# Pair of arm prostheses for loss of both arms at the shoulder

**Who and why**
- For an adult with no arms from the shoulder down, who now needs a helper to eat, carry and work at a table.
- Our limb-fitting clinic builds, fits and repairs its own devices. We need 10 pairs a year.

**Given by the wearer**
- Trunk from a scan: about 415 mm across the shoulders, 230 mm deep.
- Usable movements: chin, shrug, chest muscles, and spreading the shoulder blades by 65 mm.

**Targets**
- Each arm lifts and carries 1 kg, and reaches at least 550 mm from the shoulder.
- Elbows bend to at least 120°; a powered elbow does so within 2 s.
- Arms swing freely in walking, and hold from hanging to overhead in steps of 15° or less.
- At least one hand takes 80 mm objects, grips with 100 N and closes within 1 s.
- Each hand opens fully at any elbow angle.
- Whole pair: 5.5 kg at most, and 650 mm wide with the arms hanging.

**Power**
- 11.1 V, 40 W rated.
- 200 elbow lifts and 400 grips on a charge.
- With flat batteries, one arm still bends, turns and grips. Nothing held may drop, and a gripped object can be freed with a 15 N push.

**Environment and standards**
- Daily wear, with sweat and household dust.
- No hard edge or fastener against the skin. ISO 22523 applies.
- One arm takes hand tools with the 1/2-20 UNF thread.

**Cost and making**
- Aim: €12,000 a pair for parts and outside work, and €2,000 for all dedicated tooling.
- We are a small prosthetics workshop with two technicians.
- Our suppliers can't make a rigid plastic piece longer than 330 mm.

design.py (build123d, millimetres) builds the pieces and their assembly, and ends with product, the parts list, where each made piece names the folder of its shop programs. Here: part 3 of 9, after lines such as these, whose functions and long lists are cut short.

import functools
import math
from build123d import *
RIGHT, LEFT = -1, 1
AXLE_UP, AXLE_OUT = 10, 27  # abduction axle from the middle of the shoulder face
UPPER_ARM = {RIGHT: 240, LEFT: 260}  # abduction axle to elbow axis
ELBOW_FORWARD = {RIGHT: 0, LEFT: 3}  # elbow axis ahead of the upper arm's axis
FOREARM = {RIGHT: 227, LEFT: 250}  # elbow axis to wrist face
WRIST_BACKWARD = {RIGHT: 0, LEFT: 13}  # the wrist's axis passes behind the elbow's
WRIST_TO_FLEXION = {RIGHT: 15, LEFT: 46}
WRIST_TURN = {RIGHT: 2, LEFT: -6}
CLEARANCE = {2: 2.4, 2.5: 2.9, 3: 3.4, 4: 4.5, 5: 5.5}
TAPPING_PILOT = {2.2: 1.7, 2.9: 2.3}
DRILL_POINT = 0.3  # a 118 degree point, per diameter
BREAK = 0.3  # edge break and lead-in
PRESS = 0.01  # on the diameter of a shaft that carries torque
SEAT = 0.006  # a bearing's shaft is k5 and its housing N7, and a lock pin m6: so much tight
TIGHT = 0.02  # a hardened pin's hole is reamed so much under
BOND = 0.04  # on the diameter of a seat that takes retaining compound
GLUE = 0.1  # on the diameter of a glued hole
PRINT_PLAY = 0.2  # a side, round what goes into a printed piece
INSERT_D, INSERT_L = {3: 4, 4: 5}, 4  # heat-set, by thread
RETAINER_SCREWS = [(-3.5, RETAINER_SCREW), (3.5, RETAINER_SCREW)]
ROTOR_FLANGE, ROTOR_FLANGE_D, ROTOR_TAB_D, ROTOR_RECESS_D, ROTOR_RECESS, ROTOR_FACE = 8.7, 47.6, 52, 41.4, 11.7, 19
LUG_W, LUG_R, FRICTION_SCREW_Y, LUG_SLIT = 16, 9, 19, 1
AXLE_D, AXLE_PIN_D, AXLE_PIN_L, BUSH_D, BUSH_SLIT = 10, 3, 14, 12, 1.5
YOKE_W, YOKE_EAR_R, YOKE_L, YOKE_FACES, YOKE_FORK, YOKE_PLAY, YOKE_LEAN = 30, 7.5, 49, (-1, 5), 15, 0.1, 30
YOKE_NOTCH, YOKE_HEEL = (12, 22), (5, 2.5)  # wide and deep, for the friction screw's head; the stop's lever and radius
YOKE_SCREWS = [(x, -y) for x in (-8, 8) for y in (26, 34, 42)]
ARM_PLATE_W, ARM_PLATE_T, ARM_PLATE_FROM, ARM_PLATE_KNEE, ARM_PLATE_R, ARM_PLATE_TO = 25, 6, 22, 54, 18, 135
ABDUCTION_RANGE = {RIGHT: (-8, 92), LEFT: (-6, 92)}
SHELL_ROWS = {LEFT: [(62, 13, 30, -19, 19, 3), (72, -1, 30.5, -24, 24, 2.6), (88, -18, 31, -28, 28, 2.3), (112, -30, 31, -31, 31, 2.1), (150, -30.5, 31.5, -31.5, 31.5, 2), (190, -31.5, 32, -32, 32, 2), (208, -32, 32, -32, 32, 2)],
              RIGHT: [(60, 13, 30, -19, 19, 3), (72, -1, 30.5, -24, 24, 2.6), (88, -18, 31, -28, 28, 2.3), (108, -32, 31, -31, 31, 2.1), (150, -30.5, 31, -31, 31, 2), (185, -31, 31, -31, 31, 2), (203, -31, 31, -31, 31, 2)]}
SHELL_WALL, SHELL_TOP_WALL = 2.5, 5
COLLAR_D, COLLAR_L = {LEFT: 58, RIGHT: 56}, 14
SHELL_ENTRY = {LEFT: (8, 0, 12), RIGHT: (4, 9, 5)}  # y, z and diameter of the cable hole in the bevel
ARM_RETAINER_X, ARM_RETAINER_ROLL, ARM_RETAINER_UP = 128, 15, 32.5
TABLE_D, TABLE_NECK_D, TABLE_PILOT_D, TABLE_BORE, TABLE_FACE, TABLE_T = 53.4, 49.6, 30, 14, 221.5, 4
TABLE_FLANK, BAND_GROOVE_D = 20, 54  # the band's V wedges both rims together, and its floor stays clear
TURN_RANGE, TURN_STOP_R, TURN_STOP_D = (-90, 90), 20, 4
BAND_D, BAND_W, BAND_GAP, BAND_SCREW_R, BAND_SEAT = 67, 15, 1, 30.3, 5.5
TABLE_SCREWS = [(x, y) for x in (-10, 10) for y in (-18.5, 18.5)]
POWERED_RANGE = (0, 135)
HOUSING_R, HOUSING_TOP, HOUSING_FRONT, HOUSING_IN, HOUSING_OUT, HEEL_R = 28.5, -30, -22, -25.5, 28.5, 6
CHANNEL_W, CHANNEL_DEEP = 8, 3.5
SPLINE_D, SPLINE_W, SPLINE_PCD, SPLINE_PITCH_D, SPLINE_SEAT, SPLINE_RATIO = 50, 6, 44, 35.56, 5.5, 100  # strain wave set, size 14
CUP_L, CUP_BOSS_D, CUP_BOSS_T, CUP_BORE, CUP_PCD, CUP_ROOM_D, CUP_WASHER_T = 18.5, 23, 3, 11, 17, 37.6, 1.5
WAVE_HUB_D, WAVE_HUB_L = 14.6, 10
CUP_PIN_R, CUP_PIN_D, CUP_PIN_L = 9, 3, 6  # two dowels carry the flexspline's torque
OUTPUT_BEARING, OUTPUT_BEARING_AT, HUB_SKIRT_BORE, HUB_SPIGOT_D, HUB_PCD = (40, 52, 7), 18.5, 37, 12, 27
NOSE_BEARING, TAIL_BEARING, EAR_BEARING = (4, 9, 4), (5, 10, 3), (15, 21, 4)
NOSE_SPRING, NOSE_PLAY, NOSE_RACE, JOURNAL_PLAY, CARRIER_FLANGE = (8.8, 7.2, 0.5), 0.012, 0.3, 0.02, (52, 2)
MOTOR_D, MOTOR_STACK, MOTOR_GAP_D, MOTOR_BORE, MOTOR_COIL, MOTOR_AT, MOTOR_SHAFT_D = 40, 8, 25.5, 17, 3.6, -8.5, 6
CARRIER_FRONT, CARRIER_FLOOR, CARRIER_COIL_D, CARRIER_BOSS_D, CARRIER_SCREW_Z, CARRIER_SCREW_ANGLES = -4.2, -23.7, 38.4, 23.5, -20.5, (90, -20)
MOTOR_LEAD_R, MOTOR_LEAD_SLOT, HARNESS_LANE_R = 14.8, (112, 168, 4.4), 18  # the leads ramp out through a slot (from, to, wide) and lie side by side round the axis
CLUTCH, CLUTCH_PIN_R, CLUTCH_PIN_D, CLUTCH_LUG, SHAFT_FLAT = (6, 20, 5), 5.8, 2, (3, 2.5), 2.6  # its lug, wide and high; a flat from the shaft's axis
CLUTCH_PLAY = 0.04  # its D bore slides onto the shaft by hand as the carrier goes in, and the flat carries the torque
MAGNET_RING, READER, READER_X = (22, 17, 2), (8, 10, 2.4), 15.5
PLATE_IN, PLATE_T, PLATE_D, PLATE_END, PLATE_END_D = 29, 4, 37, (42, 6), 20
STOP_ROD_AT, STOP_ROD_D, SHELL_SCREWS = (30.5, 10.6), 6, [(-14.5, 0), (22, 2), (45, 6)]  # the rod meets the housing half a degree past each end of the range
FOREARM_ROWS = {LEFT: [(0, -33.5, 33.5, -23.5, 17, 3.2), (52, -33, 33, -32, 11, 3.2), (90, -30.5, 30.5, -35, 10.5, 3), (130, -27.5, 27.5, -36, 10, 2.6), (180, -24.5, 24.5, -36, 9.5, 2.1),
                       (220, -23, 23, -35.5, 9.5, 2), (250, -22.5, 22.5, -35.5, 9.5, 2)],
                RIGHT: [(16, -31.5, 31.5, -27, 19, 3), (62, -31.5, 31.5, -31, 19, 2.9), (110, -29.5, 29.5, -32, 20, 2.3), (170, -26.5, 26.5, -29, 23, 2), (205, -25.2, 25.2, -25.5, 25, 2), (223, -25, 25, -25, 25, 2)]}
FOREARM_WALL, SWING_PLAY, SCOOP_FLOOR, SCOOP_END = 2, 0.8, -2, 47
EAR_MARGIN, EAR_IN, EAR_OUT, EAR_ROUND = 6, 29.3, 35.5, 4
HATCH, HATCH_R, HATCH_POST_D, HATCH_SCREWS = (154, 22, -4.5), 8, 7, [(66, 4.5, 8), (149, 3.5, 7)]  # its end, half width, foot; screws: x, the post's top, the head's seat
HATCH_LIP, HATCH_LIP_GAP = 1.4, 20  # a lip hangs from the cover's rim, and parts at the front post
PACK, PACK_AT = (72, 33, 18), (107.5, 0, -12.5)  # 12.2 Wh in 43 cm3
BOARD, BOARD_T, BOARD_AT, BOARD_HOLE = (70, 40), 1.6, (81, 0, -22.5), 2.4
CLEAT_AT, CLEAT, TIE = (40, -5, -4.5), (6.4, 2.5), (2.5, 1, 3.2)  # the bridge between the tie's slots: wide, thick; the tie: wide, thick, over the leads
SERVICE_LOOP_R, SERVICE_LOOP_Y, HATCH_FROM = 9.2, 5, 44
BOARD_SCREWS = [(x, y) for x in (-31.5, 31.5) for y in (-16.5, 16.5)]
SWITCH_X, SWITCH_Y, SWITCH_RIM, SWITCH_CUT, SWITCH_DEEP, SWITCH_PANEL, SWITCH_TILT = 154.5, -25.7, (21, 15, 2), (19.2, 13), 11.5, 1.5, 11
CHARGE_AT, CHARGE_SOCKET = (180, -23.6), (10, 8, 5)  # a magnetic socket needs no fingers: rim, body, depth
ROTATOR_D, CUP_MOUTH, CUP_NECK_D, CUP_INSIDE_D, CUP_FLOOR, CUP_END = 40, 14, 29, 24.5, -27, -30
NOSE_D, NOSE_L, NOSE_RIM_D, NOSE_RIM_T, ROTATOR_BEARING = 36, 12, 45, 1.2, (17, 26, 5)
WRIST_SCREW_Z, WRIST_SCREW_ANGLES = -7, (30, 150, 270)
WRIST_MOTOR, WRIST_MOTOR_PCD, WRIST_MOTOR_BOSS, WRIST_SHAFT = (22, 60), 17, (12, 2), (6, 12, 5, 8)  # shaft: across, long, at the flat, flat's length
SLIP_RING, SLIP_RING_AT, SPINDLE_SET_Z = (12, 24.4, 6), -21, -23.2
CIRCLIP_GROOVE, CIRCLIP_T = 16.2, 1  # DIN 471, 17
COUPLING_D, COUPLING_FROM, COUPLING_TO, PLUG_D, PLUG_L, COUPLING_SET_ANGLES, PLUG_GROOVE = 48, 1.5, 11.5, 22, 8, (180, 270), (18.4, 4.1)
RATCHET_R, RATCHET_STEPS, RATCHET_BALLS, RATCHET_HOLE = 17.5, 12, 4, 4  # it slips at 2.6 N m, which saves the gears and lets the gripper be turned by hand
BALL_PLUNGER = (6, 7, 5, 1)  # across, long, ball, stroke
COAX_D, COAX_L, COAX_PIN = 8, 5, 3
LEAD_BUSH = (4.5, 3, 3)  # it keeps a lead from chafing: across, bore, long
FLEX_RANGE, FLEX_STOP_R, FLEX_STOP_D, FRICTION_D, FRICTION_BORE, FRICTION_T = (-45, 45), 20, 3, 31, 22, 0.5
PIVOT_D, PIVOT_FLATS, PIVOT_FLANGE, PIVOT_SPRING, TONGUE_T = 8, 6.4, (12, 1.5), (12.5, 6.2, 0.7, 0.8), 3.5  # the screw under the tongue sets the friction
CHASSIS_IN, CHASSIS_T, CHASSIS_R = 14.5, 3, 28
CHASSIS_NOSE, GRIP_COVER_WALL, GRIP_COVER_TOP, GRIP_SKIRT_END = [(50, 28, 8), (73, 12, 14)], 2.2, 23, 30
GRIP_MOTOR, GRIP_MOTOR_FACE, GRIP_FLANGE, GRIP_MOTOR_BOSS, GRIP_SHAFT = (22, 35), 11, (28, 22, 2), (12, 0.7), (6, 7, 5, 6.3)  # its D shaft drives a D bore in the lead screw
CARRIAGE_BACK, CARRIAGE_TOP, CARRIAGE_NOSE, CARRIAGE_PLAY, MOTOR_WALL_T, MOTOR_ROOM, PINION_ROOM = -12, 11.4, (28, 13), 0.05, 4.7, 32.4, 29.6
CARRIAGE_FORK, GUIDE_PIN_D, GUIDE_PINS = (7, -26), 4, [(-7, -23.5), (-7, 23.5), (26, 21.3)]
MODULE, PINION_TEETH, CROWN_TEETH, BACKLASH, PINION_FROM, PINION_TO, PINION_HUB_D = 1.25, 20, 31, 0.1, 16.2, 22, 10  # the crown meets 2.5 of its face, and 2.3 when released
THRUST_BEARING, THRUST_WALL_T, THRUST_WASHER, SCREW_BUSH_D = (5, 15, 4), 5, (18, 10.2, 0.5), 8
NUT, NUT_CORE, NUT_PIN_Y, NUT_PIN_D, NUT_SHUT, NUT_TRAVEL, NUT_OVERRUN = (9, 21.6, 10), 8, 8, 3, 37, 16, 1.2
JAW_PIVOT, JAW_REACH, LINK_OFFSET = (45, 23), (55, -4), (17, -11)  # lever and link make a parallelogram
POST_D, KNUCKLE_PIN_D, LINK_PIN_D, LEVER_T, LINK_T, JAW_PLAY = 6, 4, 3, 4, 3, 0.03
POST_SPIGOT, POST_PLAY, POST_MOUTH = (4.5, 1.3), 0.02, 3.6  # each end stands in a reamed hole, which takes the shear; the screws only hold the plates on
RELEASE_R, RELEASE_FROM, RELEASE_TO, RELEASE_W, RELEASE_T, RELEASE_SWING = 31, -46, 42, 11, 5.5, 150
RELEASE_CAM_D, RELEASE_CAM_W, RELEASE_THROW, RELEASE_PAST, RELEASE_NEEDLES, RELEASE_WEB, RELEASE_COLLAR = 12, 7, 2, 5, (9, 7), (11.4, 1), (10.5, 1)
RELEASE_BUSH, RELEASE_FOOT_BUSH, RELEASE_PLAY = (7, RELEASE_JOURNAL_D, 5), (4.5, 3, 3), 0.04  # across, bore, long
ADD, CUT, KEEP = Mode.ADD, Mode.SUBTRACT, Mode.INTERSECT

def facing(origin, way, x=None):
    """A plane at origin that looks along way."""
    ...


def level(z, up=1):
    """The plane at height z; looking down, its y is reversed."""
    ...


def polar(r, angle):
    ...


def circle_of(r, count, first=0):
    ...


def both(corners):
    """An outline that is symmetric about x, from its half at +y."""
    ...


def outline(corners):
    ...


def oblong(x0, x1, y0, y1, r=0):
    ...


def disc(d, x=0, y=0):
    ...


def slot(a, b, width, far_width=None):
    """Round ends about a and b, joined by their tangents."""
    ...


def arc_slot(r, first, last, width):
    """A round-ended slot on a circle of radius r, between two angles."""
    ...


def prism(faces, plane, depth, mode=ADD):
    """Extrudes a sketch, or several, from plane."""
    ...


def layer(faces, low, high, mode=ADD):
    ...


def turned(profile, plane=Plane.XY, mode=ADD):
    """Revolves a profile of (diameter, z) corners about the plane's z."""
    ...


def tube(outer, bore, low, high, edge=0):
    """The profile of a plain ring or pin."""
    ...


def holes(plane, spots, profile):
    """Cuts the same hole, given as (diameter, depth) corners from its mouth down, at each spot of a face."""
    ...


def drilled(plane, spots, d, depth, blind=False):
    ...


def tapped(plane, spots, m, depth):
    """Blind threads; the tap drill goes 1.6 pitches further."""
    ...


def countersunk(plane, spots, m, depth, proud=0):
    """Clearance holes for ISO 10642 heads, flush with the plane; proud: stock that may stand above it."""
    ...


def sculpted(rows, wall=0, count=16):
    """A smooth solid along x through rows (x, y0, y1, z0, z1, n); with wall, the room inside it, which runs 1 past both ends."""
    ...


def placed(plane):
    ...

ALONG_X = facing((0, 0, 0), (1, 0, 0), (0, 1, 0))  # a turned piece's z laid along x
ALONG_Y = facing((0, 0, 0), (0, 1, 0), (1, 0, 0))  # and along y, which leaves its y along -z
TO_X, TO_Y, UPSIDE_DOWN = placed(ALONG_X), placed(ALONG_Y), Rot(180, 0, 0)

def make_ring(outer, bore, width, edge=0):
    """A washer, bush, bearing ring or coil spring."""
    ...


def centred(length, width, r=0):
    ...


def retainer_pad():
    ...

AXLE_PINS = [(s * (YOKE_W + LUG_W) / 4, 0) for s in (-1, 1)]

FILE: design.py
def make_shoulder_yoke():
    """About the axle, which lies along x; it runs down -y. With the arm raised, a heel on each ear meets the rotor's face."""
    (under, over), (lever, r), (wide, deep) = YOKE_FACES, YOKE_HEEL, YOKE_NOTCH
    heel = Vector(lever, ROTOR_FACE - AXLE_OUT + r).rotate(Axis.Z, ABDUCTION_RANGE[LEFT][1] + YOKE_LEAN)
    with BuildPart() as yoke:
        with BuildSketch(Plane.YZ.offset(-YOKE_W / 2)) as side:
            add(slot((0, 0), heel, 2 * YOKE_EAR_R, 2 * r))
            add(oblong(-YOKE_L, 0, under, over))
            fillet([v for v in side.vertices() if -YOKE_EAR_R - 1 < v.X < 0 and v.Y < over + 0.01], 6.1)
        extrude(amount=YOKE_W)
        layer([oblong(-LUG_W / 2 - YOKE_PLAY, LUG_W / 2 + YOKE_PLAY, -YOKE_FORK, 20), slot((0, 0), (0, wide / 2 - deep), wide)], -2 * YOKE_EAR_R, 2 * YOKE_EAR_R, CUT)
        drilled(Plane.YZ.offset(YOKE_W / 2), [(0, 0)], AXLE_D, YOKE_W)
        drilled(level(2 * YOKE_EAR_R), AXLE_PINS, AXLE_PIN_D - TIGHT, 3 * YOKE_EAR_R)
        drilled(level(over), YOKE_SCREWS, 3, over - under)
    return yoke.part


def arm_plate_face(depth):
    """The knee of the arm plate's face at this depth under the yoke, and that face's far end, as (y, z) of the yoke."""
    knee = Vector(-ARM_PLATE_KNEE + depth * math.tan(math.radians(YOKE_LEAN / 2)), YOKE_FACES[0] - depth)
    down = Vector(*polar(1, 180 + YOKE_LEAN))
    return knee, knee + down * (ARM_PLATE_TO - knee.dot(down))


ARM_PLATE_OUT = arm_plate_face(0)[0].dot(Vector(*polar(1, 90 + YOKE_LEAN)))  # its outer face from the arm's axis


def make_arm_plate():
    (outer, outer_end), (inner, inner_end) = arm_plate_face(0), arm_plate_face(ARM_PLATE_T)
    with BuildPart() as plate:
        prism(outline([(-ARM_PLATE_FROM, outer.Y), (outer.X, outer.Y, ARM_PLATE_R + ARM_PLATE_T), (outer_end.X, outer_end.Y), (inner_end.X, inner_end.Y), (inner.X, inner.Y, ARM_PLATE_R), (-ARM_PLATE_FROM, inner.Y)]),
              Plane.YZ.offset(-ARM_PLATE_W / 2), ARM_PLATE_W)
        drilled(level(outer.Y), YOKE_SCREWS, CLEARANCE[3], ARM_PLATE_T)
    return plate.part


ARM_RETAINER = Rot(90 - ARM_RETAINER_ROLL, 0, 0) * Pos(ARM_RETAINER_X, 0, ARM_RETAINER_UP)


def make_arm_shell(side):
    rows = [(x, *sorted((side * a, side * b)), z0, z1, n) for x, a, b, z0, z1, n in SHELL_ROWS[side]]
    top, end, across = rows[0][0], rows[-1][0], lambda a, b: sorted((side * a, side * b))
    half = ARM_PLATE_W / 2 + 0.1
    with BuildPart() as room:
        add(sculpted(rows, SHELL_WALL))
        prism(disc(100), Plane.YZ.offset(top - 2), SHELL_TOP_WALL + 2, CUT)
        prism(oblong(*across(ARM_PLATE_OUT - ARM_PLATE_T - SHELL_WALL, 40), -half - SHELL_WALL, half + SHELL_WALL), Plane.YZ, ARM_PLATE_TO + SHELL_WALL, CUT)  # the plate's pocket stands in it
        prism(disc(100), Plane.YZ.offset(end - COLLAR_L - 1), 20, CUT)
    with BuildPart() as shell:
        add(sculpted(rows))
        if side == RIGHT:
            prism(retainer_pad(), Plane(ARM_RETAINER), -6)
        add(room.part, mode=CUT)
        turned([(0, end - COLLAR_L - 2), (COLLAR_D[side] - 4, end - COLLAR_L - 2), (COLLAR_D[side] + 0.2, end - COLLAR_L - 0.5), (COLLAR_D[side] + 0.2, end), (0, end)], ALONG_X, CUT)
        prism(oblong(*across(ARM_PLATE_OUT - ARM_PLATE_T - 0.1, ARM_PLATE_OUT + 0.1), -half, half), Plane.YZ, ARM_PLATE_TO, CUT)
        y, z, d = SHELL_ENTRY[side]
        prism(disc(d, side * y, z), Plane.YZ, top + 30, CUT)
        if side == RIGHT:
            drilled(Plane(ARM_RETAINER), RETAINER_SCREWS, INSERT_D[3], 10)
            for at in COLLAR_SCREW_FACES:
                countersunk(Plane(Pos(UPPER_ARM[RIGHT], 0, 0) * TO_X * placed(at)), [(0, 0)], 3, 4, proud=0.3)
    return shell.part


def make_right_arm_shell():
    return make_arm_shell(RIGHT)


def make_left_arm_shell():
    return make_arm_shell(LEFT)


# ======================================================================== left turntable
def collar_top(side):
    return SHELL_ROWS[side][-1][0] - COLLAR_L


def rim_flank(d):
    """A rim's thickness at this diameter."""
    return TABLE_T + (TABLE_D - d) / 2 * math.tan(math.radians(TABLE_FLANK))


BAND_FROM = TABLE_FACE - BAND_W / 2
LEFT_COLLAR_PROFILE = [(COLLAR_D[LEFT] - 4, collar_top(LEFT)), (COLLAR_D[LEFT], collar_top(LEFT), -0.5), (COLLAR_D[LEFT], collar_top(LEFT) + COLLAR_L), (COLLAR_D[LEFT] + 6, collar_top(LEFT) + COLLAR_L, -BREAK),
                       (COLLAR_D[LEFT] + 6, BAND_FROM - 0.5, -0.5), (TABLE_NECK_D, BAND_FROM - 0.5), (TABLE_NECK_D, TABLE_FACE - rim_flank(TABLE_NECK_D)), (TABLE_D, TABLE_FACE - TABLE_T), (TABLE_D, TABLE_FACE, -BREAK),
                       (TABLE_PILOT_D, TABLE_FACE), (TABLE_PILOT_D, TABLE_FACE - 4), (TABLE_NECK_D - 4.4, TABLE_FACE - 4), (TABLE_NECK_D - 4.4, BAND_FROM - 3.5), (COLLAR_D[LEFT] - 4, BAND_FROM - 3.5)]


def make_left_collar():
    with BuildPart() as collar:
        turned(LEFT_COLLAR_PROFILE)
        layer(arc_slot(TURN_STOP_R, *TURN_RANGE, TURN_STOP_D + 0.1), TABLE_FACE - 4, TABLE_FACE, CUT)
    return collar.part


FLANGE_FOOT = UPPER_ARM[LEFT] + HOUSING_TOP
ELBOW_FLANGE_PROFILE = [(TABLE_BORE, TABLE_FACE - 4, -0.5), (TABLE_PILOT_D - 0.1, TABLE_FACE - 4, -0.5), (TABLE_PILOT_D - 0.1, TABLE_FACE), (TABLE_D, TABLE_FACE, -BREAK), (TABLE_D, TABLE_FACE + TABLE_T),
                        (TABLE_NECK_D, TABLE_FACE + rim_flank(TABLE_NECK_D)), (TABLE_NECK_D, FLANGE_FOOT, -BREAK), (TABLE_BORE, FLANGE_FOOT)]


def make_elbow_flange():
    with BuildPart() as flange:
        turned(ELBOW_FLANGE_PROFILE)
        countersunk(level(TABLE_FACE, -1), TABLE_SCREWS, 4, FLANGE_FOOT - TABLE_FACE)
        drilled(level(TABLE_FACE, -1), [(TURN_STOP_R, 0)], TURN_STOP_D - TIGHT, FLANGE_FOOT - TABLE_FACE)
    return flange.part


BAND_PROFILE = [(TABLE_NECK_D + 0.4, -BAND_W / 2), (BAND_D, -BAND_W / 2, -0.8), (BAND_D, BAND_W / 2, -0.8), (TABLE_NECK_D + 0.4, BAND_W / 2),
                *((d, s * rim_flank(d)) for s in (1, -1) for d in (TABLE_NECK_D + 0.4, BAND_GROOVE_D)[::s])]


def make_clamp_band():
    split = facing((0, BAND_GAP / 2, 0), (0, -1, 0), (1, 0, 0))
    with BuildPart() as band:
        turned(BAND_PROFILE)
        prism(disc(2 * BAND_D), split, BAND_D, CUT)
        prism(slot((BAND_SCREW_R, 0), (BAND_D, 0), 6.4), split.offset(BAND_GAP / 2 - BAND_SEAT), -BAND_D, CUT)
        drilled(split, [(BAND_SCREW_R, 0)], CLEARANCE[3], BAND_SEAT)
        tapped(split, [(-BAND_SCREW_R, 0)], 3, 7)
    return band.part


# ======================================================================== powered elbow
CUP_FACE = SPLINE_SEAT + CUP_L
CARRIER_SHOULDER = HOUSING_IN + CARRIER_FLANGE[1]
OUTPUT_BEARING_TOP = OUTPUT_BEARING_AT + OUTPUT_BEARING[2]
SPLINE_SCREWS, CUP_SCREWS, HUB_SCREWS = circle_of(SPLINE_PCD / 2, 6), circle_of(CUP_PCD / 2, 6), circle_of(HUB_PCD / 2, 6, 30)
CLUTCH_PINS = circle_of(CLUTCH_PIN_R, 2)
CUP_PINS = circle_of(CUP_PIN_R, 2, 30)
HOUSING_NECK = facing((HOUSING_TOP, ELBOW_FORWARD[LEFT], 0), (-1, 0, 0), (0, 0, 1))
HEEL = STOP_ROD_AT[0] - STOP_ROD_D / 2 - 0.1  # the stop rod meets it just past the straight arm


def housing_outline(play=0):
    r, corner = HOUSING_R + play, Vector(HOUSING_TOP - play, HOUSING_FRONT - play)
    touch = polar(r, math.degrees(math.atan2(corner.Y, corner.X) + math.acos(r / corner.length)))
    return disc(2 * r) + outline([(corner.X, corner.Y, 2), touch, (0, 0), (HEEL + play, 0), (HEEL + play, r, HEEL_R), (corner.X, r, 2)])


def radial_face(r, angle, z):
    return facing((*polar(r, angle), z), (*polar(1, angle), 0), (0, 0, 1))


def make_elbow_housing():
    with BuildPart() as housing:
        with BuildSketch(level(HOUSING_IN)) as side:
            add(housing_outline())
            fillet([v for v in side.vertices() if abs(v.X - HEEL) < 0.01 and v.Y < STOP_ROD_AT[1]], 8)
        extrude(amount=HOUSING_OUT - HOUSING_IN)
        turned([(0, HOUSING_IN), (CARRIER_FLANGE[0] + 0.2, HOUSING_IN), (CARRIER_FLANGE[0] + 0.2, CARRIER_SHOULDER), (SPLINE_D, CARRIER_SHOULDER),
                (SPLINE_D, SPLINE_SEAT), (CUP_ROOM_D, SPLINE_SEAT), (CUP_ROOM_D, OUTPUT_BEARING_AT - 1), (OUTPUT_BEARING[1] - 3.6, OUTPUT_BEARING_AT - 1),
                (OUTPUT_BEARING[1] - 3.6, OUTPUT_BEARING_AT), (OUTPUT_BEARING[1] + BOND, OUTPUT_BEARING_AT), (OUTPUT_BEARING[1] + BOND, HOUSING_OUT), (0, HOUSING_OUT)], mode=CUT)
        drilled(level(OUTPUT_BEARING_AT - 1), SPLINE_SCREWS, 3, OUTPUT_BEARING_AT - SPLINE_SEAT)
        tapped(HOUSING_NECK, TABLE_SCREWS, 4, 6.4)
        prism(slot((0, 0), (HOUSING_IN - CHANNEL_W, 0), CHANNEL_W), HOUSING_NECK, -CHANNEL_DEEP, CUT)
        for angle in CARRIER_SCREW_ANGLES:
            countersunk(radial_face(HOUSING_R, angle, CARRIER_SCREW_Z), [(0, 0)], 3, 5)
    return housing.part


HUB_PROFILE = [(0, CUP_FACE - NOSE_BEARING[2]), (CUP_BORE + 2, CUP_FACE - NOSE_BEARING[2]), (HUB_SKIRT_BORE, CUP_FACE - NOSE_BEARING[2]), (HUB_SKIRT_BORE, OUTPUT_BEARING_AT), (OUTPUT_BEARING[0] - BOND, OUTPUT_BEARING_AT, -0.5),
               (OUTPUT_BEARING[0] - BOND, OUTPUT_BEARING_TOP), (OUTPUT_BEARING[0] + 3.4, OUTPUT_BEARING_TOP), (OUTPUT_BEARING[0] + 3.4, OUTPUT_BEARING_TOP + 1), (OUTPUT_BEARING[1] - 0.6, OUTPUT_BEARING_TOP + 1),
               (OUTPUT_BEARING[1] - 0.6, PLATE_IN, -BREAK), (HUB_SPIGOT_D, PLATE_IN), (HUB_SPIGOT_D, PLATE_IN + 2, -0.5), (0, PLATE_IN + 2)]

def make_output_hub():
    nose = CUP_FACE - NOSE_BEARING[2]
    with BuildPart() as hub:
        turned(HUB_PROFILE)
        layer(disc(HUB_SKIRT_BORE) - disc(CUP_BORE - 0.02), nose, CUP_FACE, CUT)
        layer(disc(HUB_SKIRT_BORE) - disc(CUP_BOSS_D), CUP_FACE, CUP_FACE + 1, CUT)
        layer(disc(NOSE_BEARING[1] + NOSE_PLAY), nose, CUP_FACE + NOSE_SPRING[2], CUT)
        drilled(level(PLATE_IN), CUP_SCREWS + HUB_SCREWS, 3, PLATE_IN - CUP_FACE)
        drilled(level(PLATE_IN), CUP_PINS, CUP_PIN_D - TIGHT, PLATE_IN - CUP_FACE)
    return hub.part


def make_cup_washer():
    with BuildPart() as washer:
        turned(tube(CUP_BOSS_D, CUP_BORE + 0.4, 0, CUP_WASHER_T))
        drilled(level(CUP_WASHER_T), CUP_SCREWS, CLEARANCE[3], CUP_WASHER_T)
    return washer.part


def make_circular_spline():
    with BuildPart() as ring:
        turned(tube(SPLINE_D, SPLINE_PITCH_D + 0.08, SPLINE_SEAT - SPLINE_W, SPLINE_SEAT, BREAK))
        drilled(level(SPLINE_SEAT), SPLINE_SCREWS, 3.5, SPLINE_W)
    return ring.part


def make_flexspline():
    outer, inner, mouth = SPLINE_PITCH_D - 0.3, SPLINE_PITCH_D - 1.5, SPLINE_SEAT - SPLINE_W
    with BuildPart() as cup:
        turned([(CUP_BORE, CUP_FACE), (CUP_BOSS_D, CUP_FACE), (CUP_BOSS_D, CUP_FACE - 0.2), (outer, CUP_FACE - 0.2, 2), (outer, mouth), (inner, mouth), (inner, CUP_FACE - 0.7, 1.4),
                (CUP_BOSS_D, CUP_FACE - 0.7), (CUP_BOSS_D, CUP_FACE - CUP_BOSS_T), (CUP_BORE, CUP_FACE - CUP_BOSS_T)])
        drilled(level(CUP_FACE), CUP_SCREWS, 3.5, CUP_BOSS_T)
        drilled(level(CUP_FACE), CUP_PINS, CUP_PIN_D + 0.1, CUP_BOSS_T)  # a slip fit: the dowels bear once the screws' grip is spent
    return cup.part


WAVE_SET_Z, WAVE_SET_ANGLES = SPLINE_SEAT - WAVE_HUB_L + 2, (0, 90)


def make_wave_generator():
    rim, face = SPLINE_PITCH_D - 1.8, SPLINE_SEAT - SPLINE_W + 0.3
    with BuildPart() as plug:
        turned([(MOTOR_SHAFT_D, SPLINE_SEAT), (rim, SPLINE_SEAT), (rim, face), (rim - 2.6, face), (rim - 2.6, face + 1), (rim - 6.6, face + 1), (rim - 6.6, face), (WAVE_HUB_D, face),
                (WAVE_HUB_D, SPLINE_SEAT - WAVE_HUB_L), (MOTOR_SHAFT_D, SPLINE_SEAT - WAVE_HUB_L)])
        for angle in WAVE_SET_ANGLES:
            drilled(radial_face(WAVE_HUB_D / 2, angle, WAVE_SET_Z), [(0, 0)], 3, WAVE_HUB_D / 2 - 1)
    return plug.part


TAIL_BEARING_AT = CARRIER_FLOOR - 1 - TAIL_BEARING[2]
TAIL_SHOULDER = TAIL_BEARING_AT + TAIL_BEARING[2]
CLUTCH_SEAT_D, CLUTCH_SEAT_END = CLUTCH[0] - CLUTCH_PLAY, CARRIER_FLOOR + CLUTCH[2] + 0.5
MOTOR_SHAFT_PROFILE = [(0, TAIL_BEARING_AT), (TAIL_BEARING[0] - JOURNAL_PLAY, TAIL_BEARING_AT, -0.4), (TAIL_BEARING[0] - JOURNAL_PLAY, TAIL_SHOULDER), (CLUTCH_SEAT_D, TAIL_SHOULDER), (CLUTCH_SEAT_D, CLUTCH_SEAT_END),
                       (MOTOR_SHAFT_D + PRESS, CLUTCH_SEAT_END), (MOTOR_SHAFT_D + PRESS, SPLINE_SEAT), (MOTOR_SHAFT_D + 1.5, SPLINE_SEAT), (MOTOR_SHAFT_D + 1.5, SPLINE_SEAT + 3, -BREAK),
                       (NOSE_BEARING[0] + 1.4, SPLINE_SEAT + 3), (NOSE_BEARING[0] + 1.4, CUP_FACE - NOSE_BEARING[2]), (NOSE_BEARING[0] - JOURNAL_PLAY, CUP_FACE - NOSE_BEARING[2]), (NOSE_BEARING[0] - JOURNAL_PLAY, CUP_FACE, -0.4), (0, CUP_FACE)]


def make_motor_shaft():
    with BuildPart() as shaft:
        turned(MOTOR_SHAFT_PROFILE)
        flat = oblong(SHAFT_FLAT, MOTOR_SHAFT_D, -MOTOR_SHAFT_D, MOTOR_SHAFT_D)
        layer(flat, TAIL_BEARING_AT, CLUTCH_SEAT_END, CUT)  # for the clutch
        layer([Rot(0, 0, a) * flat for a in WAVE_SET_ANGLES], WAVE_SET_Z - 2.2, WAVE_SET_Z + 2.2, CUT)
    return shaft.part


ROTOR_TOP, SLEEVE_FOOT = MOTOR_AT + 2, CARRIER_FLOOR + CLUTCH[2] + 0.1
SLEEVE_PROFILE = [(MOTOR_SHAFT_D + 0.1, SLEEVE_FOOT), (MOTOR_BORE - 0.04, SLEEVE_FOOT, -0.4), (MOTOR_BORE - 0.04, ROTOR_TOP), (MOTOR_BORE + 2.5, ROTOR_TOP), (MOTOR_BORE + 2.5, SPLINE_SEAT - WAVE_HUB_L - 0.1, -BREAK),
                  (MOTOR_SHAFT_D + 0.1, SPLINE_SEAT - WAVE_HUB_L - 0.1)]


def make_rotor_sleeve():
    """It runs free on the shaft and drives it through the clutch, by two pins."""
    with BuildPart() as sleeve:
        turned(SLEEVE_PROFILE)
        drilled(level(SLEEVE_FOOT, -1), CLUTCH_PINS, CLUTCH_PIN_D, 6, blind=True)
    return sleeve.part


def make_motor_stator():
    """With its end windings and Hall board."""
    low, coil_out, coil_in = MOTOR_AT - MOTOR_STACK, MOTOR_D - 3, MOTOR_GAP_D + 2.6
    with BuildPart() as stator:
        turned([(MOTOR_GAP_D, MOTOR_AT), (coil_in, MOTOR_AT), (coil_in, MOTOR_AT + MOTOR_COIL, -1), (coil_out, MOTOR_AT + MOTOR_COIL, -1), (coil_out, MOTOR_AT), (MOTOR_D, MOTOR_AT), (MOTOR_D, low),
                (coil_out, low), (coil_out, low - MOTOR_COIL - 1.2), (MOTOR_GAP_D + 0.8, low - MOTOR_COIL - 1.2), (MOTOR_GAP_D + 0.8, low - MOTOR_COIL), (coil_in, low - MOTOR_COIL), (coil_in, low), (MOTOR_GAP_D, low)])
        layer([Rot(0, 0, 30 * k) * oblong(0, MOTOR_D / 2, -0.4, 0.4) for k in range(12)], MOTOR_AT + 1, MOTOR_AT + MOTOR_COIL, CUT)
    return stator.part


def make_motor_rotor():
    with BuildPart() as rotor:
        turned(tube(MOTOR_GAP_D - 0.8, MOTOR_BORE, ROTOR_TOP - MOTOR_STACK - 4, ROTOR_TOP))
        layer([Rot(0, 0, 360 * k / 14) * oblong(MOTOR_BORE / 2 + 1.8, MOTOR_D / 2, -0.25, 0.25) for k in range(14)], ROTOR_TOP - MOTOR_STACK - 4, ROTOR_TOP, CUT)
    return rotor.part


def make_clutch_hub():
    with BuildPart() as hub:
        layer(disc(CLUTCH[1] - 4.2) - (disc(CLUTCH[0]) & oblong(-CLUTCH[0], SHAFT_FLAT + 0.02, -CLUTCH[0], CLUTCH[0])), 0.2, CLUTCH[2])
        drilled(level(CLUTCH[2]), CLUTCH_PINS, CLUTCH_PIN_D + 0.05, 3.5)
        holes(level(CLUTCH[2]), [(0, 0)], [(CLUTCH[0] + 1, 0), (CLUTCH[0] - 1, 1)])  # lead-in
    return hub.part


def make_clutch_ring():
    with BuildPart() as ring:
        turned(tube(CLUTCH[1], CLUTCH[1] - 4, 0, CLUTCH[2]))
        layer(oblong(CLUTCH[1] / 2 - 1, CLUTCH[1] / 2 + 2, -CLUTCH_LUG[0] / 2, CLUTCH_LUG[0] / 2), CLUTCH[2] - CLUTCH_LUG[1], CLUTCH[2])
    return ring.part


CLUTCH_TOP = CARRIER_FLOOR + CLUTCH[2] - 0.6
CARRIER_PROFILE = [(0, -PLATE_IN - PLATE_T), (EAR_BEARING[0] + SEAT, -PLATE_IN - PLATE_T, -0.5), (EAR_BEARING[0] + SEAT, -PLATE_IN), (MAGNET_RING[1] - 0.1, -PLATE_IN), (MAGNET_RING[1] - 0.1, HOUSING_IN), (CARRIER_FLANGE[0], HOUSING_IN, -BREAK),
                   (CARRIER_FLANGE[0], CARRIER_SHOULDER), (SPLINE_D - 0.06, CARRIER_SHOULDER), (SPLINE_D - 0.06, CARRIER_FRONT, -0.8), (MOTOR_D + 0.05, CARRIER_FRONT, -0.5), (MOTOR_D + 0.05, MOTOR_AT - MOTOR_STACK), (CARRIER_COIL_D, MOTOR_AT - MOTOR_STACK), (CARRIER_COIL_D, CLUTCH_TOP),
                   (CLUTCH[1] - 3 * PRESS, CLUTCH_TOP, -BREAK), (CLUTCH[1] - 3 * PRESS, CARRIER_FLOOR), (TAIL_BEARING[1] - SEAT, CARRIER_FLOOR, -BREAK), (TAIL_BEARING[1] - SEAT, TAIL_BEARING_AT), (TAIL_BEARING[1] - 1.5, TAIL_BEARING_AT),
                   (TAIL_BEARING[1] - 1.5, TAIL_BEARING_AT - 1), (0, TAIL_BEARING_AT - 1)]


def make_motor_carrier():
    with BuildPart() as carrier:
        turned(CARRIER_PROFILE)
        layer(disc(CARRIER_COIL_D) - disc(CARRIER_BOSS_D), CARRIER_FLOOR, CLUTCH_TOP, CUT)
        layer(oblong(0, CARRIER_BOSS_D / 2 + 1, -CLUTCH_LUG[0] / 2 - 0.05, CLUTCH_LUG[0] / 2 + 0.05), CLUTCH_TOP - CLUTCH_LUG[1], CLUTCH_TOP, CUT)
        layer(arc_slot(MOTOR_LEAD_R, *MOTOR_LEAD_SLOT), HOUSING_IN, CARRIER_FLOOR, CUT)
        for angle in CARRIER_SCREW_ANGLES:
            drilled(radial_face(SPLINE_D / 2, angle, CARRIER_SCREW_Z), [(0, 0)], 3, 7)
    return carrier.part


def plate_outline(margin=0):
    return slot((0, 0), PLATE_END, PLATE_D + 2 * margin, PLATE_END_D + 2 * margin)


def make_drive_plate():
    with BuildPart() as plate:
        layer(plate_outline(), 0, PLATE_T)
        drilled(level(PLATE_T), [(0, 0)], HUB_SPIGOT_D + 0.1, PLATE_T)
        countersunk(level(PLATE_T), HUB_SCREWS + [STOP_ROD_AT], 3, PLATE_T)
        drilled(level(PLATE_T), SHELL_SCREWS, 3, PLATE_T)
    return plate.part


def make_bearing_plate():
    with BuildPart() as plate:
        layer(plate_outline(), 0, PLATE_T)
        drilled(level(PLATE_T), [(0, 0)], EAR_BEARING[1] - PRESS, PLATE_T)
        countersunk(level(0, -1), [(STOP_ROD_AT[0], -STOP_ROD_AT[1])], 3, PLATE_T)
        drilled(level(PLATE_T), SHELL_SCREWS, 3, PLATE_T)
    return plate.part


def post_profile(d, length):
    return tube(d, 0, -length / 2, length / 2, BREAK)


def make_post(d, length):
    """A round spacer, tapped M3 at both ends."""
    with BuildPart() as post:
        turned(post_profile(d, length))
        for up in (1, -1):
            tapped(level(up * length / 2, up), [(0, 0)], 3, 7)
    return post.part


def make_stop_rod():
    return make_post(STOP_ROD_D, 2 * PLATE_IN)


# ======================================================================== left forearm
def arm_room(side, bend, d, start):
    """The upper arm's round at full bend, in the forearm's frame."""
    plane = Plane(Rot(0, bend, 0) * Pos(start, 0, -ELBOW_FORWARD[side]) * TO_X)
    return Solid.make_cylinder(d / 2, 120, plane.offset(-120))


@functools.cache
def left_forearm_body(wall=0):
    """The forearm as one solid, scooped for the bent arm; with wall, the room inside it."""
    with BuildPart() as body:
        add(sculpted(FOREARM_ROWS[LEFT], wall))
        add(arm_room(LEFT, POWERED_RANGE[1], BAND_D + 2 * (SWING_PLAY + wall), HOUSING_TOP - 0.2 + wall), mode=CUT)
        layer(oblong(-40, SCOOP_END + wall, -EAR_IN - wall, EAR_IN + wall), SCOOP_FLOOR - wall * 1.25, 40, CUT)
        if not wall:
            for bend in POWERED_RANGE:
                prism(Rot(0, 0, bend) * housing_outline(SWING_PLAY + 0.1 * bool(bend)), ALONG_Y.offset(-EAR_IN), 2 * EAR_IN, CUT)
    return body.part


def hatch_outline(play=0):
    end, half, _ = HATCH
    return outline(both([(HATCH_FROM - play, half + play), (end + play, half + play, HATCH_R + play)]))


def wrist_screw_faces(r):
    return [facing(Vector(FOREARM[LEFT] + WRIST_SCREW_Z, *polar(r, a)) - Vector(0, 0, WRIST_BACKWARD[LEFT]), (0, *polar(1, a)), (1, 0, 0)) for a in WRIST_SCREW_ANGLES]


SWITCH_FACE = facing((SWITCH_X, SWITCH_Y, -WRIST_BACKWARD[LEFT]), (0, -1, 0), (-1, 0, 0))
CHARGE_FACE = facing((*CHARGE_AT, -WRIST_BACKWARD[LEFT]), (0, -1, 0), (1, 0, 0))
CLEAT_FACE = facing(CLEAT_AT, (0, 0, -1), (0, 1, 0))


def make_left_forearm_shell():
    end, (rear, rear_top, _), (front, front_top, _) = FOREARM[LEFT], *HATCH_SCREWS
    board_posts = [(BOARD_AT[0] + x, y) for x, y in BOARD_SCREWS]
    with BuildPart() as ears:
        for s in (-1, 1):
            prism(plate_outline(EAR_MARGIN), ALONG_Y.offset(s * EAR_IN), s * (EAR_OUT - EAR_IN))
        rims = ears.edges().group_by(Axis.Y)
        fillet(rims[0] + rims[-1], EAR_ROUND)
    with BuildPart() as room:
        add(left_forearm_body(FOREARM_WALL))
        prism(disc(90), Plane.YZ.offset(end - CUP_MOUTH - 1), 20, CUT)
        layer([disc(6, x, y) for x, y in board_posts], -40, BOARD_AT[2], CUT)
        layer(disc(HATCH_POST_D, rear, 0), -40, rear_top, CUT)
        layer(slot((front, 0), (front + 7, 0), HATCH_POST_D), front_top - 7, 30, CUT)
        prism(centred(SWITCH_RIM[0] + 2, SWITCH_RIM[1] + 2, 1), SWITCH_FACE.offset(-SWITCH_PANEL), 5, CUT)
        prism(disc(CHARGE_SOCKET[0] + 4), CHARGE_FACE.offset(-3), 6, CUT)
    with BuildPart() as shell:
        add(left_forearm_body())
        prism(centred(SWITCH_RIM[0] + 1, SWITCH_RIM[1] + 1, 1), SWITCH_FACE.offset(2), -3.4)
        add(room.part, mode=CUT)
        add(ears.part - arm_room(LEFT, POWERED_RANGE[1], BAND_D + 2 * SWING_PLAY + 0.2, HOUSING_TOP - 0.1))
        pocket = plate_outline(PRINT_PLAY) + oblong(-40, 0, -PLATE_D / 2 - PRINT_PLAY, PLATE_D / 2 + PRINT_PLAY)
        for s in (-1, 1):  # the shell slides on over both plates
            prism(pocket, ALONG_Y.offset(s * (PLATE_IN - 1)), s * (PLATE_T + 1), CUT)
            countersunk(facing((0, s * EAR_OUT, 0), (0, s, 0), (1, 0, 0)), [(x, s * y) for x, y in SHELL_SCREWS], 3, 3)
        prism(disc(EAR_BEARING[1] - 1.5), ALONG_Y.offset(-PLATE_IN - PLATE_T), -0.5, CUT)  # clear of the bearing's inner ring
        prism(slot(STOP_ROD_AT, (0, STOP_ROD_AT[1]), STOP_ROD_D + 0.6), ALONG_Y.offset(-PLATE_IN), 2 * PLATE_IN, CUT)
        layer(hatch_outline(PRINT_PLAY) - slot((front, 0), (front + 7, 0), HATCH_POST_D + 0.2) - disc(HATCH_POST_D + 0.2, rear, 0), HATCH[2] - 0.2, 40, CUT)
        for x, top, _ in HATCH_SCREWS:
            layer(hatch_outline(PRINT_PLAY) & oblong(x - 10, x + 10, -10, 10), top, 40, CUT)
        prism(disc(ROTATOR_D + 0.2, 0, -WRIST_BACKWARD[LEFT]), Plane.YZ.offset(end - CUP_MOUTH - 2), 20, CUT)
        for at in wrist_screw_faces(FOREARM_ROWS[LEFT][-1][2]):
            countersunk(at, [(0, 0)], 3, 4, proud=0.5)
        drilled(level(BOARD_AT[2]), board_posts, TAPPING_PILOT[2.2], 5.5)
        for x, top, _ in HATCH_SCREWS:
            drilled(level(top), [(x, 0)], INSERT_D[3], INSERT_L + 1.5)
        prism([oblong(-TIE[0] / 2 - 0.25, TIE[0] / 2 + 0.25, s * CLEAT[0] / 2, s * (CLEAT[0] / 2 + TIE[1] + 0.4)) for s in (-1, 1)], CLEAT_FACE, -CLEAT[1], CUT)
        prism(disc(CHARGE_SOCKET[0] + 2), CHARGE_FACE, 3, CUT)
        drilled(CHARGE_FACE, [(0, 0)], CHARGE_SOCKET[1] + PRINT_PLAY, CHARGE_SOCKET[2])
        prism(centred(SWITCH_RIM[0] + 2.5, SWITCH_RIM[1] + 2.5, 2), SWITCH_FACE, 4, CUT)
        prism(centred(*SWITCH_CUT), SWITCH_FACE, -4, CUT)
        prism(centred(SWITCH_RIM[0] + 0.6, SWITCH_CUT[1]), SWITCH_FACE.offset(-SWITCH_PANEL), -3, CUT)
    return shell.part


def make_cable_tie():
    """As drawn tight round the bridge, whose inner face lies on z = 0."""
    (width, thick, over), half = TIE, CLEAT[0] / 2
    loop = lambda t: outline([(-half - t, -CLEAT[1] - t, t), (half + t, -CLEAT[1] - t, t), (half + t, over + t, 1.5 + t), (-half - t, over + t, 1.5 + t)])
    with BuildPart() as tie:
        prism(loop(thick) - loop(0), Plane.YZ.offset(-width / 2), width)
        prism(oblong(-2, 2, over + thick / 2, over + 4, 0.5), Plane.YZ.offset(-width / 2 - 1), width + 2)
    return tie.part


def make_battery_case():
    pack = lambda play: Pos(PACK_AT[0], 0) * centred(PACK[0] + 2 * play, PACK[1] + 2 * play, 2 + play)
    lips = hatch_outline(1) - hatch_outline(-HATCH_LIP) - centred(2 * FOREARM[LEFT], HATCH_LIP_GAP)
    with BuildPart() as room:
        add(left_forearm_body(FOREARM_WALL))
        layer([pack(1.4), *lips.faces()], PACK_AT[2] + PACK[2] / 2, 30, CUT)
        for x, top, _ in HATCH_SCREWS:
            layer(disc(HATCH_POST_D + 2, x, 0), top, 30, CUT)
    with BuildPart() as case:
        add(left_forearm_body())
        layer(hatch_outline(), HATCH[2], 40, KEEP)
        add(room.part, mode=CUT)
        layer(pack(PRINT_PLAY), PACK_AT[2], PACK_AT[2] + PACK[2], CUT)
        layer(Pos(PACK_AT[0], 0) * centred(PACK[0] - 10, PACK[1] - 10, 3), PACK_AT[2], PACK_AT[2] + PACK[2] + 2, CUT)
        for x, top, head in HATCH_SCREWS:
            holes(level(30), [(x, 0)], [(6.3, 0), (6.3, 30 - head), (CLEARANCE[3], 30 - head), (CLEARANCE[3], 30 - top), (HATCH_POST_D + 0.6, 30 - top), (HATCH_POST_D + 0.6, 40)])
    return case.part


BOARD_POST_AT = (HATCH_SCREWS[0][0] - BOARD_AT[0], 0)


def make_controller_board():
    with BuildPart() as board:
        layer(centred(*BOARD), 0, BOARD_T)
        drilled(level(BOARD_T), BOARD_SCREWS, BOARD_HOLE, BOARD_T)
        drilled(level(BOARD_T), [BOARD_POST_AT], HATCH_POST_D + 0.6, BOARD_T)
    return board.part


def make_switch_case():
    end = SWITCH_CUT[0] / 2 - 0.15
    with BuildPart() as case:
        layer(centred(*SWITCH_RIM[:2], 1), 0, SWITCH_RIM[2])
        layer(centred(2 * end, SWITCH_CUT[1] - 0.3), -SWITCH_DEEP, 0)
        prism([outline([(s * end, -SWITCH_PANEL), (s * (end + 0.7), -SWITCH_PANEL - 0.1), (s * end, -7)]) for s in (-1, 1)], Plane.XZ.offset(-1.8), 3.6)  # snap wedges
        layer(centred(SWITCH_CUT[0] - 2.3, SWITCH_CUT[1] - 1.7), -4, SWITCH_RIM[2], CUT)
        prism(disc(1.3, 0, SWITCH_RIM[2] / 2), Plane.XZ.offset(0.4 - SWITCH_CUT[1] / 2), SWITCH_CUT[1] - 0.8, CUT)
        layer([oblong(x - 0.4, x + 0.4, -1.4, 1.4) for x in (0, 5)], -SWITCH_DEEP - 6, -SWITCH_DEEP)
    return case.part


def make_switch_rocker():
    half, width = SWITCH_CUT[0] / 2 - 1.8, SWITCH_CUT[1] - 2.1
    with BuildPart() as rocker:
        prism(outline([(0, 1.5), (half, 3), (half, -2), (-half, -2), (-half, 3)]), Plane.XZ.offset(-width / 2), width)
        prism(disc(1.2), Plane.XZ.offset(-width / 2 - 0.6), width + 1.2)
    return rocker.part


def make_charging_socket():
    """Its rim bears on z = 0."""
    rim, d, depth = CHARGE_SOCKET
    with BuildPart() as socket:
        turned([(0, -depth), (d, -depth, -BREAK), (d, 0), (rim, 0), (rim, 1, -BREAK), (0, 1)])
        drilled(level(1), [(x, 0) for x in (-2.5, 0, 2.5)], 1.6, 0.4)  # sunk contacts: plus, thermistor, minus
    return socket.part


# ======================================================================== wrist rotator
ROTATOR_BEARING_AT = [-NOSE_L + k * ROTATOR_BEARING[2] for k in range(2)]
ROTATOR_SHOULDER = -NOSE_L + 2 * ROTATOR_BEARING[2]
WRIST_MOTOR_SCREWS = circle_of(WRIST_MOTOR_PCD / 2, 4, 45)
SLIP_RING_MID = SLIP_RING_AT + SLIP_RING[2] / 2
ROTATOR_CUP_PROFILE = [(WRIST_MOTOR_BOSS[0], CUP_END), (CUP_NECK_D, CUP_END, -0.5), (CUP_NECK_D, -CUP_MOUTH), (ROTATOR_D, -CUP_MOUTH, -0.8), (ROTATOR_D, 0), (NOSE_D, 0, -BREAK), (NOSE_D, -NOSE_L),
                       (CUP_INSIDE_D, -NOSE_L), (CUP_INSIDE_D, CUP_FLOOR), (WRIST_MOTOR_BOSS[0], CUP_FLOOR)]


def make_rotator_cup():
    with BuildPart() as cup:
        turned(ROTATOR_CUP_PROFILE)
        drilled(level(CUP_FLOOR), WRIST_MOTOR_SCREWS, CLEARANCE[2.5], CUP_FLOOR - CUP_END)
        for angle in WRIST_SCREW_ANGLES:
            drilled(radial_face(ROTATOR_D / 2, angle, WRIST_SCREW_Z), [(0, 0)], CLEARANCE[3], 3)
        drilled(radial_face(CUP_NECK_D / 2, WRIST_TURN[LEFT], SPINDLE_SET_Z), [(0, 0)], CLEARANCE[4], 4)  # the set screw goes in here
        drilled(radial_face(CUP_NECK_D / 2, 180, SLIP_RING_MID), [(0, 0)], 4, 4)
    return cup.part


ROTATOR_NOSE_PROFILE = [(ROTATOR_BEARING[1] - SEAT, -NOSE_L, -BREAK), (NOSE_D - 0.04, -NOSE_L, -0.5), (NOSE_D - 0.04, 0), (NOSE_RIM_D, 0), (NOSE_RIM_D, NOSE_RIM_T, -BREAK), (ROTATOR_BEARING[1] - 2.5, NOSE_RIM_T),
                        (ROTATOR_BEARING[1] - 2.5, ROTATOR_SHOULDER), (ROTATOR_BEARING[1] - SEAT, ROTATOR_SHOULDER)]


def make_rotator_nose():
    with BuildPart() as nose:
        turned(ROTATOR_NOSE_PROFILE)
        for angle in WRIST_SCREW_ANGLES:
            drilled(radial_face(NOSE_D / 2, angle, WRIST_SCREW_Z), [(0, 0)], 3, 6)
    return nose.part


PLUG_FLOOR, COUPLING_SET_Z, GROOVE_FROM = COUPLING_TO - PLUG_L, COUPLING_TO - PLUG_L / 2, -NOSE_L - CIRCLIP_T - 0.1
RATCHET_SPOTS = circle_of(RATCHET_R, RATCHET_BALLS, 45)
SPINDLE_PROFILE = [(WRIST_SHAFT[0], CUP_FLOOR + 0.5, -BREAK), (SLIP_RING[0] - BOND, CUP_FLOOR + 0.5, -0.5), (SLIP_RING[0] - BOND, GROOVE_FROM - 1.4), (ROTATOR_BEARING[0] + SEAT, GROOVE_FROM - 1.4, -0.4), (ROTATOR_BEARING[0] + SEAT, GROOVE_FROM),
                   (CIRCLIP_GROOVE, GROOVE_FROM), (CIRCLIP_GROOVE, -NOSE_L), (ROTATOR_BEARING[0] + SEAT, -NOSE_L), (ROTATOR_BEARING[0] + SEAT, ROTATOR_SHOULDER), (ROTATOR_BEARING[0] + 2.6, ROTATOR_SHOULDER),
                   (ROTATOR_BEARING[0] + 2.6, COUPLING_FROM), (COUPLING_D, COUPLING_FROM, 1.5), (COUPLING_D, COUPLING_TO, 1.5), (PLUG_D, COUPLING_TO, -0.5), (PLUG_D, PLUG_FLOOR), (COAX_D + GLUE, PLUG_FLOOR),
                   (COAX_D + GLUE, PLUG_FLOOR - COAX_L), (WRIST_SHAFT[0], PLUG_FLOOR - COAX_L)]


def make_wrist_spindle():
    with BuildPart() as spindle:
        turned(SPINDLE_PROFILE)
        drilled(radial_face(SLIP_RING[0] / 2 + 0.1, 0, SPINDLE_SET_Z), [(0, 0)], 4, SLIP_RING[0] / 2)
        drilled(radial_face(SLIP_RING[0] / 2 + 0.1, 180, SLIP_RING_AT + SLIP_RING[2] - 1), [(0, 0)], 2.5, SLIP_RING[0] / 2)
        for angle in COUPLING_SET_ANGLES:
            drilled(radial_face(COUPLING_D / 2, angle, COUPLING_SET_Z), [(0, 0)], 4, COUPLING_D / 2 - 5)
        drilled(level(COUPLING_TO), RATCHET_SPOTS, BALL_PLUNGER[0] - 2 * TIGHT, BALL_PLUNGER[1])
    return spindle.part


def make_ball_plunger():
    """Its mouth lies on z = 0."""
    d, length, ball, stroke = BALL_PLUNGER
    with BuildPart() as plunger:
        turned(tube(d, 0, -length, 0, BREAK))
        with Locations((0, 0, stroke - ball / 2)):
            Sphere(ball / 2)
    return plunger.part


def make_gear_motor(size, boss, shaft):
    """Its face lies on z = 0."""
    d, length = size
    with BuildPart() as motor:
        turned([(0, -length), (d, -length, 0.7), (d, -0.45 * length - 0.5), (d - 0.8, -0.45 * length - 0.5), (d - 0.8, -0.45 * length), (d, -0.45 * length), (d, 0, -0.4),
                (boss[0], 0), (boss[0], boss[1], -BREAK), (shaft[0] + 0.2, boss[1]), (shaft[0] + 0.2, -4), (0, -4)])
        layer([oblong(x - 0.25, x + 0.25, -1, 1) for x in (-d / 3, d / 3)], -length - 1.5, -length)  # terminals
    return motor.part


def make_wrist_motor():
    with BuildPart() as motor:
        add(make_gear_motor(WRIST_MOTOR, WRIST_MOTOR_BOSS, WRIST_SHAFT))
        drilled(level(0), WRIST_MOTOR_SCREWS, 2.5, 4)
    return motor.part


def make_motor_output(d, length, flat, cut):
    with BuildPart() as shaft:
        turned(tube(d, 0, -3.9, length, BREAK))
        layer(oblong(flat - d / 2, d, -d, d), length - cut, length, CUT)
    return shaft.part


def make_circlip():
    r = CIRCLIP_GROOVE / 2
    with BuildPart() as clip:
        layer([disc(2 * r + 3.7, 0, 0.45), oblong(-5, 5, -r - 2.9, 0, 1)], 0, CIRCLIP_T)
        layer([disc(2 * r), oblong(-1.65, 1.65, -2 * r, 0), disc(1.7, -3.35, -r - 1.3), disc(1.7, 3.35, -r - 1.3)], 0, CIRCLIP_T, CUT)
    return clip.part


def make_coaxial_plug():
    with BuildPart() as plug:
        turned([(0, 1 - COAX_L), (COAX_PIN, 1 - COAX_L, -0.5), (COAX_PIN, 0), (COAX_D, 0), (COAX_D, COAX_L), (0, COAX_L)])
    return plug.part


# ======================================================================== work gripper
CHASSIS_OUT = CHASSIS_IN + CHASSIS_T
TONGUE_TOP = -CHASSIS_OUT - FRICTION_T
SHOE_FACE = COUPLING_TO - WRIST_TO_FLEXION[LEFT]
SHOE_R = CHASSIS_R + GRIP_COVER_WALL + 0.6
SHOE_PROFILE = [(COAX_D + GLUE, SHOE_FACE - PLUG_L + BREAK), (PLUG_D - 0.04, SHOE_FACE - PLUG_L + BREAK, -0.5),
                *((d, SHOE_FACE - (PLUG_L + s * PLUG_GROOVE[1]) / 2) for d, s in ((PLUG_D - 0.04, 1), (PLUG_GROOVE[0], 1), (PLUG_GROOVE[0], -1), (PLUG_D - 0.04, -1))),
                (PLUG_D - 0.04, SHOE_FACE), (COUPLING_D, SHOE_FACE, -0.8), (COUPLING_D, FRICTION_D / 2 + 1), (0, FRICTION_D / 2 + 1),
                (0, -SHOE_R + 2 + DRILL_POINT * LEAD_BUSH[0]), (LEAD_BUSH[0], -SHOE_R + 2), (LEAD_BUSH[0], SHOE_FACE - PLUG_L + COAX_L), (COAX_D + GLUE, SHOE_FACE - PLUG_L + COAX_L)]
THRUST_FROM = PINION_TO + THRUST_BEARING[2]
KNUCKLE = JAW_PIVOT[0] + JAW_REACH[0], JAW_PIVOT[1] + JAW_REACH[1]
LINK_PIVOT = JAW_PIVOT[0] + LINK_OFFSET[0], JAW_PIVOT[1] + LINK_OFFSET[1]
LINK_KNUCKLE = KNUCKLE[0] + LINK_OFFSET[0], KNUCKLE[1] + LINK_OFFSET[1]
POSTS = [(x, s * y) for x, y in (JAW_PIVOT, LINK_PIVOT) for s in (-1, 1)] + [(NUT_SHUT + NUT_TRAVEL + (NUT[0] + POST_D) / 2, 0)]  # the last one stops the nut
RELEASE_PIVOT = polar(RELEASE_R, RELEASE_FROM)
RELEASE_CAM = polar(RELEASE_THROW, 180 + RELEASE_PAST)
CAM_FACES = [RELEASE_PIVOT[0] + RELEASE_CAM[0] + s * (RELEASE_CAM_D + CARRIAGE_PLAY) / 2 for s in (-1, 1)]
CARRIAGE_HALF, MOTOR_WALL_TO, THRUST_TO = CHASSIS_IN - CARRIAGE_PLAY, GRIP_MOTOR_FACE + MOTOR_WALL_T, THRUST_FROM + THRUST_WALL_T
FORK_WAY = Vector(NUT_SHUT - JAW_PIVOT[0], NUT_PIN_Y - JAW_PIVOT[1]).normalized()


def pivot_section(play=0):
    return disc(PIVOT_D + play) & centred(2 * PIVOT_D, PIVOT_FLATS + 2 * play)


def make_wrist_shoe():
    with BuildPart() as shoe:
        turned(SHOE_PROFILE, ALONG_X)
        layer([disc(2 * SHOE_R), oblong(-SHOE_R + 11, 20, -30, 30)], TONGUE_TOP, COUPLING_D, CUT)
        layer(oblong(0, 20, -30, 30) - oblong(-30, FRICTION_D / 2 + 0.5, -17, 17, 14), -COUPLING_D, TONGUE_TOP, CUT)
        layer(pivot_section(0.04), -COUPLING_D, TONGUE_TOP, CUT)
        layer(disc(PIVOT_SPRING[0] + 0.5), -COUPLING_D, TONGUE_TOP - TONGUE_T, CUT)
        drilled(level(TONGUE_TOP), [(-FLEX_STOP_R, 0)], FLEX_STOP_D - TIGHT, 7)
        drilled(facing((SHOE_FACE, 0, 0), (-1, 0, 0), (0, 1, 0)), circle_of(RATCHET_R, RATCHET_STEPS, 45), RATCHET_HOLE, BALL_PLUNGER[3], blind=True)
    return shoe.part


def make_wrist_friction_disc():
    return make_ring(FRICTION_D, FRICTION_BORE, FRICTION_T)


PIVOT_FOOT, PIVOT_KEYED = TONGUE_TOP - TONGUE_T + 0.5, TONGUE_TOP + 0.4

PIVOT_NUT_PROFILE = [(0, PIVOT_FOOT), (PIVOT_D - 0.05, PIVOT_FOOT, -BREAK), (PIVOT_D - 0.05, -CHASSIS_IN), (PIVOT_FLANGE[0], -CHASSIS_IN), (PIVOT_FLANGE[0], PIVOT_FLANGE[1] - CHASSIS_IN, -BREAK), (0, PIVOT_FLANGE[1] - CHASSIS_IN)]


def make_pivot_nut():
    """The gripper turns on it; its flats keep it still in the tongue."""
    with BuildPart() as nut:
        turned(PIVOT_NUT_PROFILE)
        layer([oblong(-PIVOT_D, PIVOT_D, s * PIVOT_FLATS / 2, s * PIVOT_D) for s in (-1, 1)], PIVOT_FOOT, PIVOT_KEYED, CUT)
        drilled(level(PIVOT_FOOT, -1), [(0, 0)], 4, 10)
    return nut.part


def make_thrust_washer():
    return make_ring(*THRUST_WASHER)


def chassis_outline(margin=0):
    r = CHASSIS_R + margin
    (x0, _, r0), (x1, y1, r1) = CHASSIS_NOSE
    return outline(both([(-r, r, r), (x0 + margin / 3, r, r0 + margin), (x1 + margin, y1 + margin / 2, r1 + margin)]))


def make_bottom_plate():
    with BuildPart() as plate:
        layer(chassis_outline(), 0, CHASSIS_T)
        layer(arc_slot(FLEX_STOP_R, 180 - FLEX_RANGE[1], 180 - FLEX_RANGE[0], FLEX_STOP_D + 0.2), 0, CHASSIS_T, CUT)
        drilled(level(CHASSIS_T), [(0, 0)], PIVOT_D, CHASSIS_T)
        drilled(level(CHASSIS_T), GUIDE_PINS, GUIDE_PIN_D - TIGHT, CHASSIS_T)
        drilled(level(CHASSIS_T), [RELEASE_PIVOT], RELEASE_FOOT_BUSH[0] - TIGHT, CHASSIS_T)
        drilled(level(CHASSIS_T), POSTS, POST_SPIGOT[0], CHASSIS_T)
        countersunk(level(0, -1), POSTS, 3, CHASSIS_T)
    return plate.part
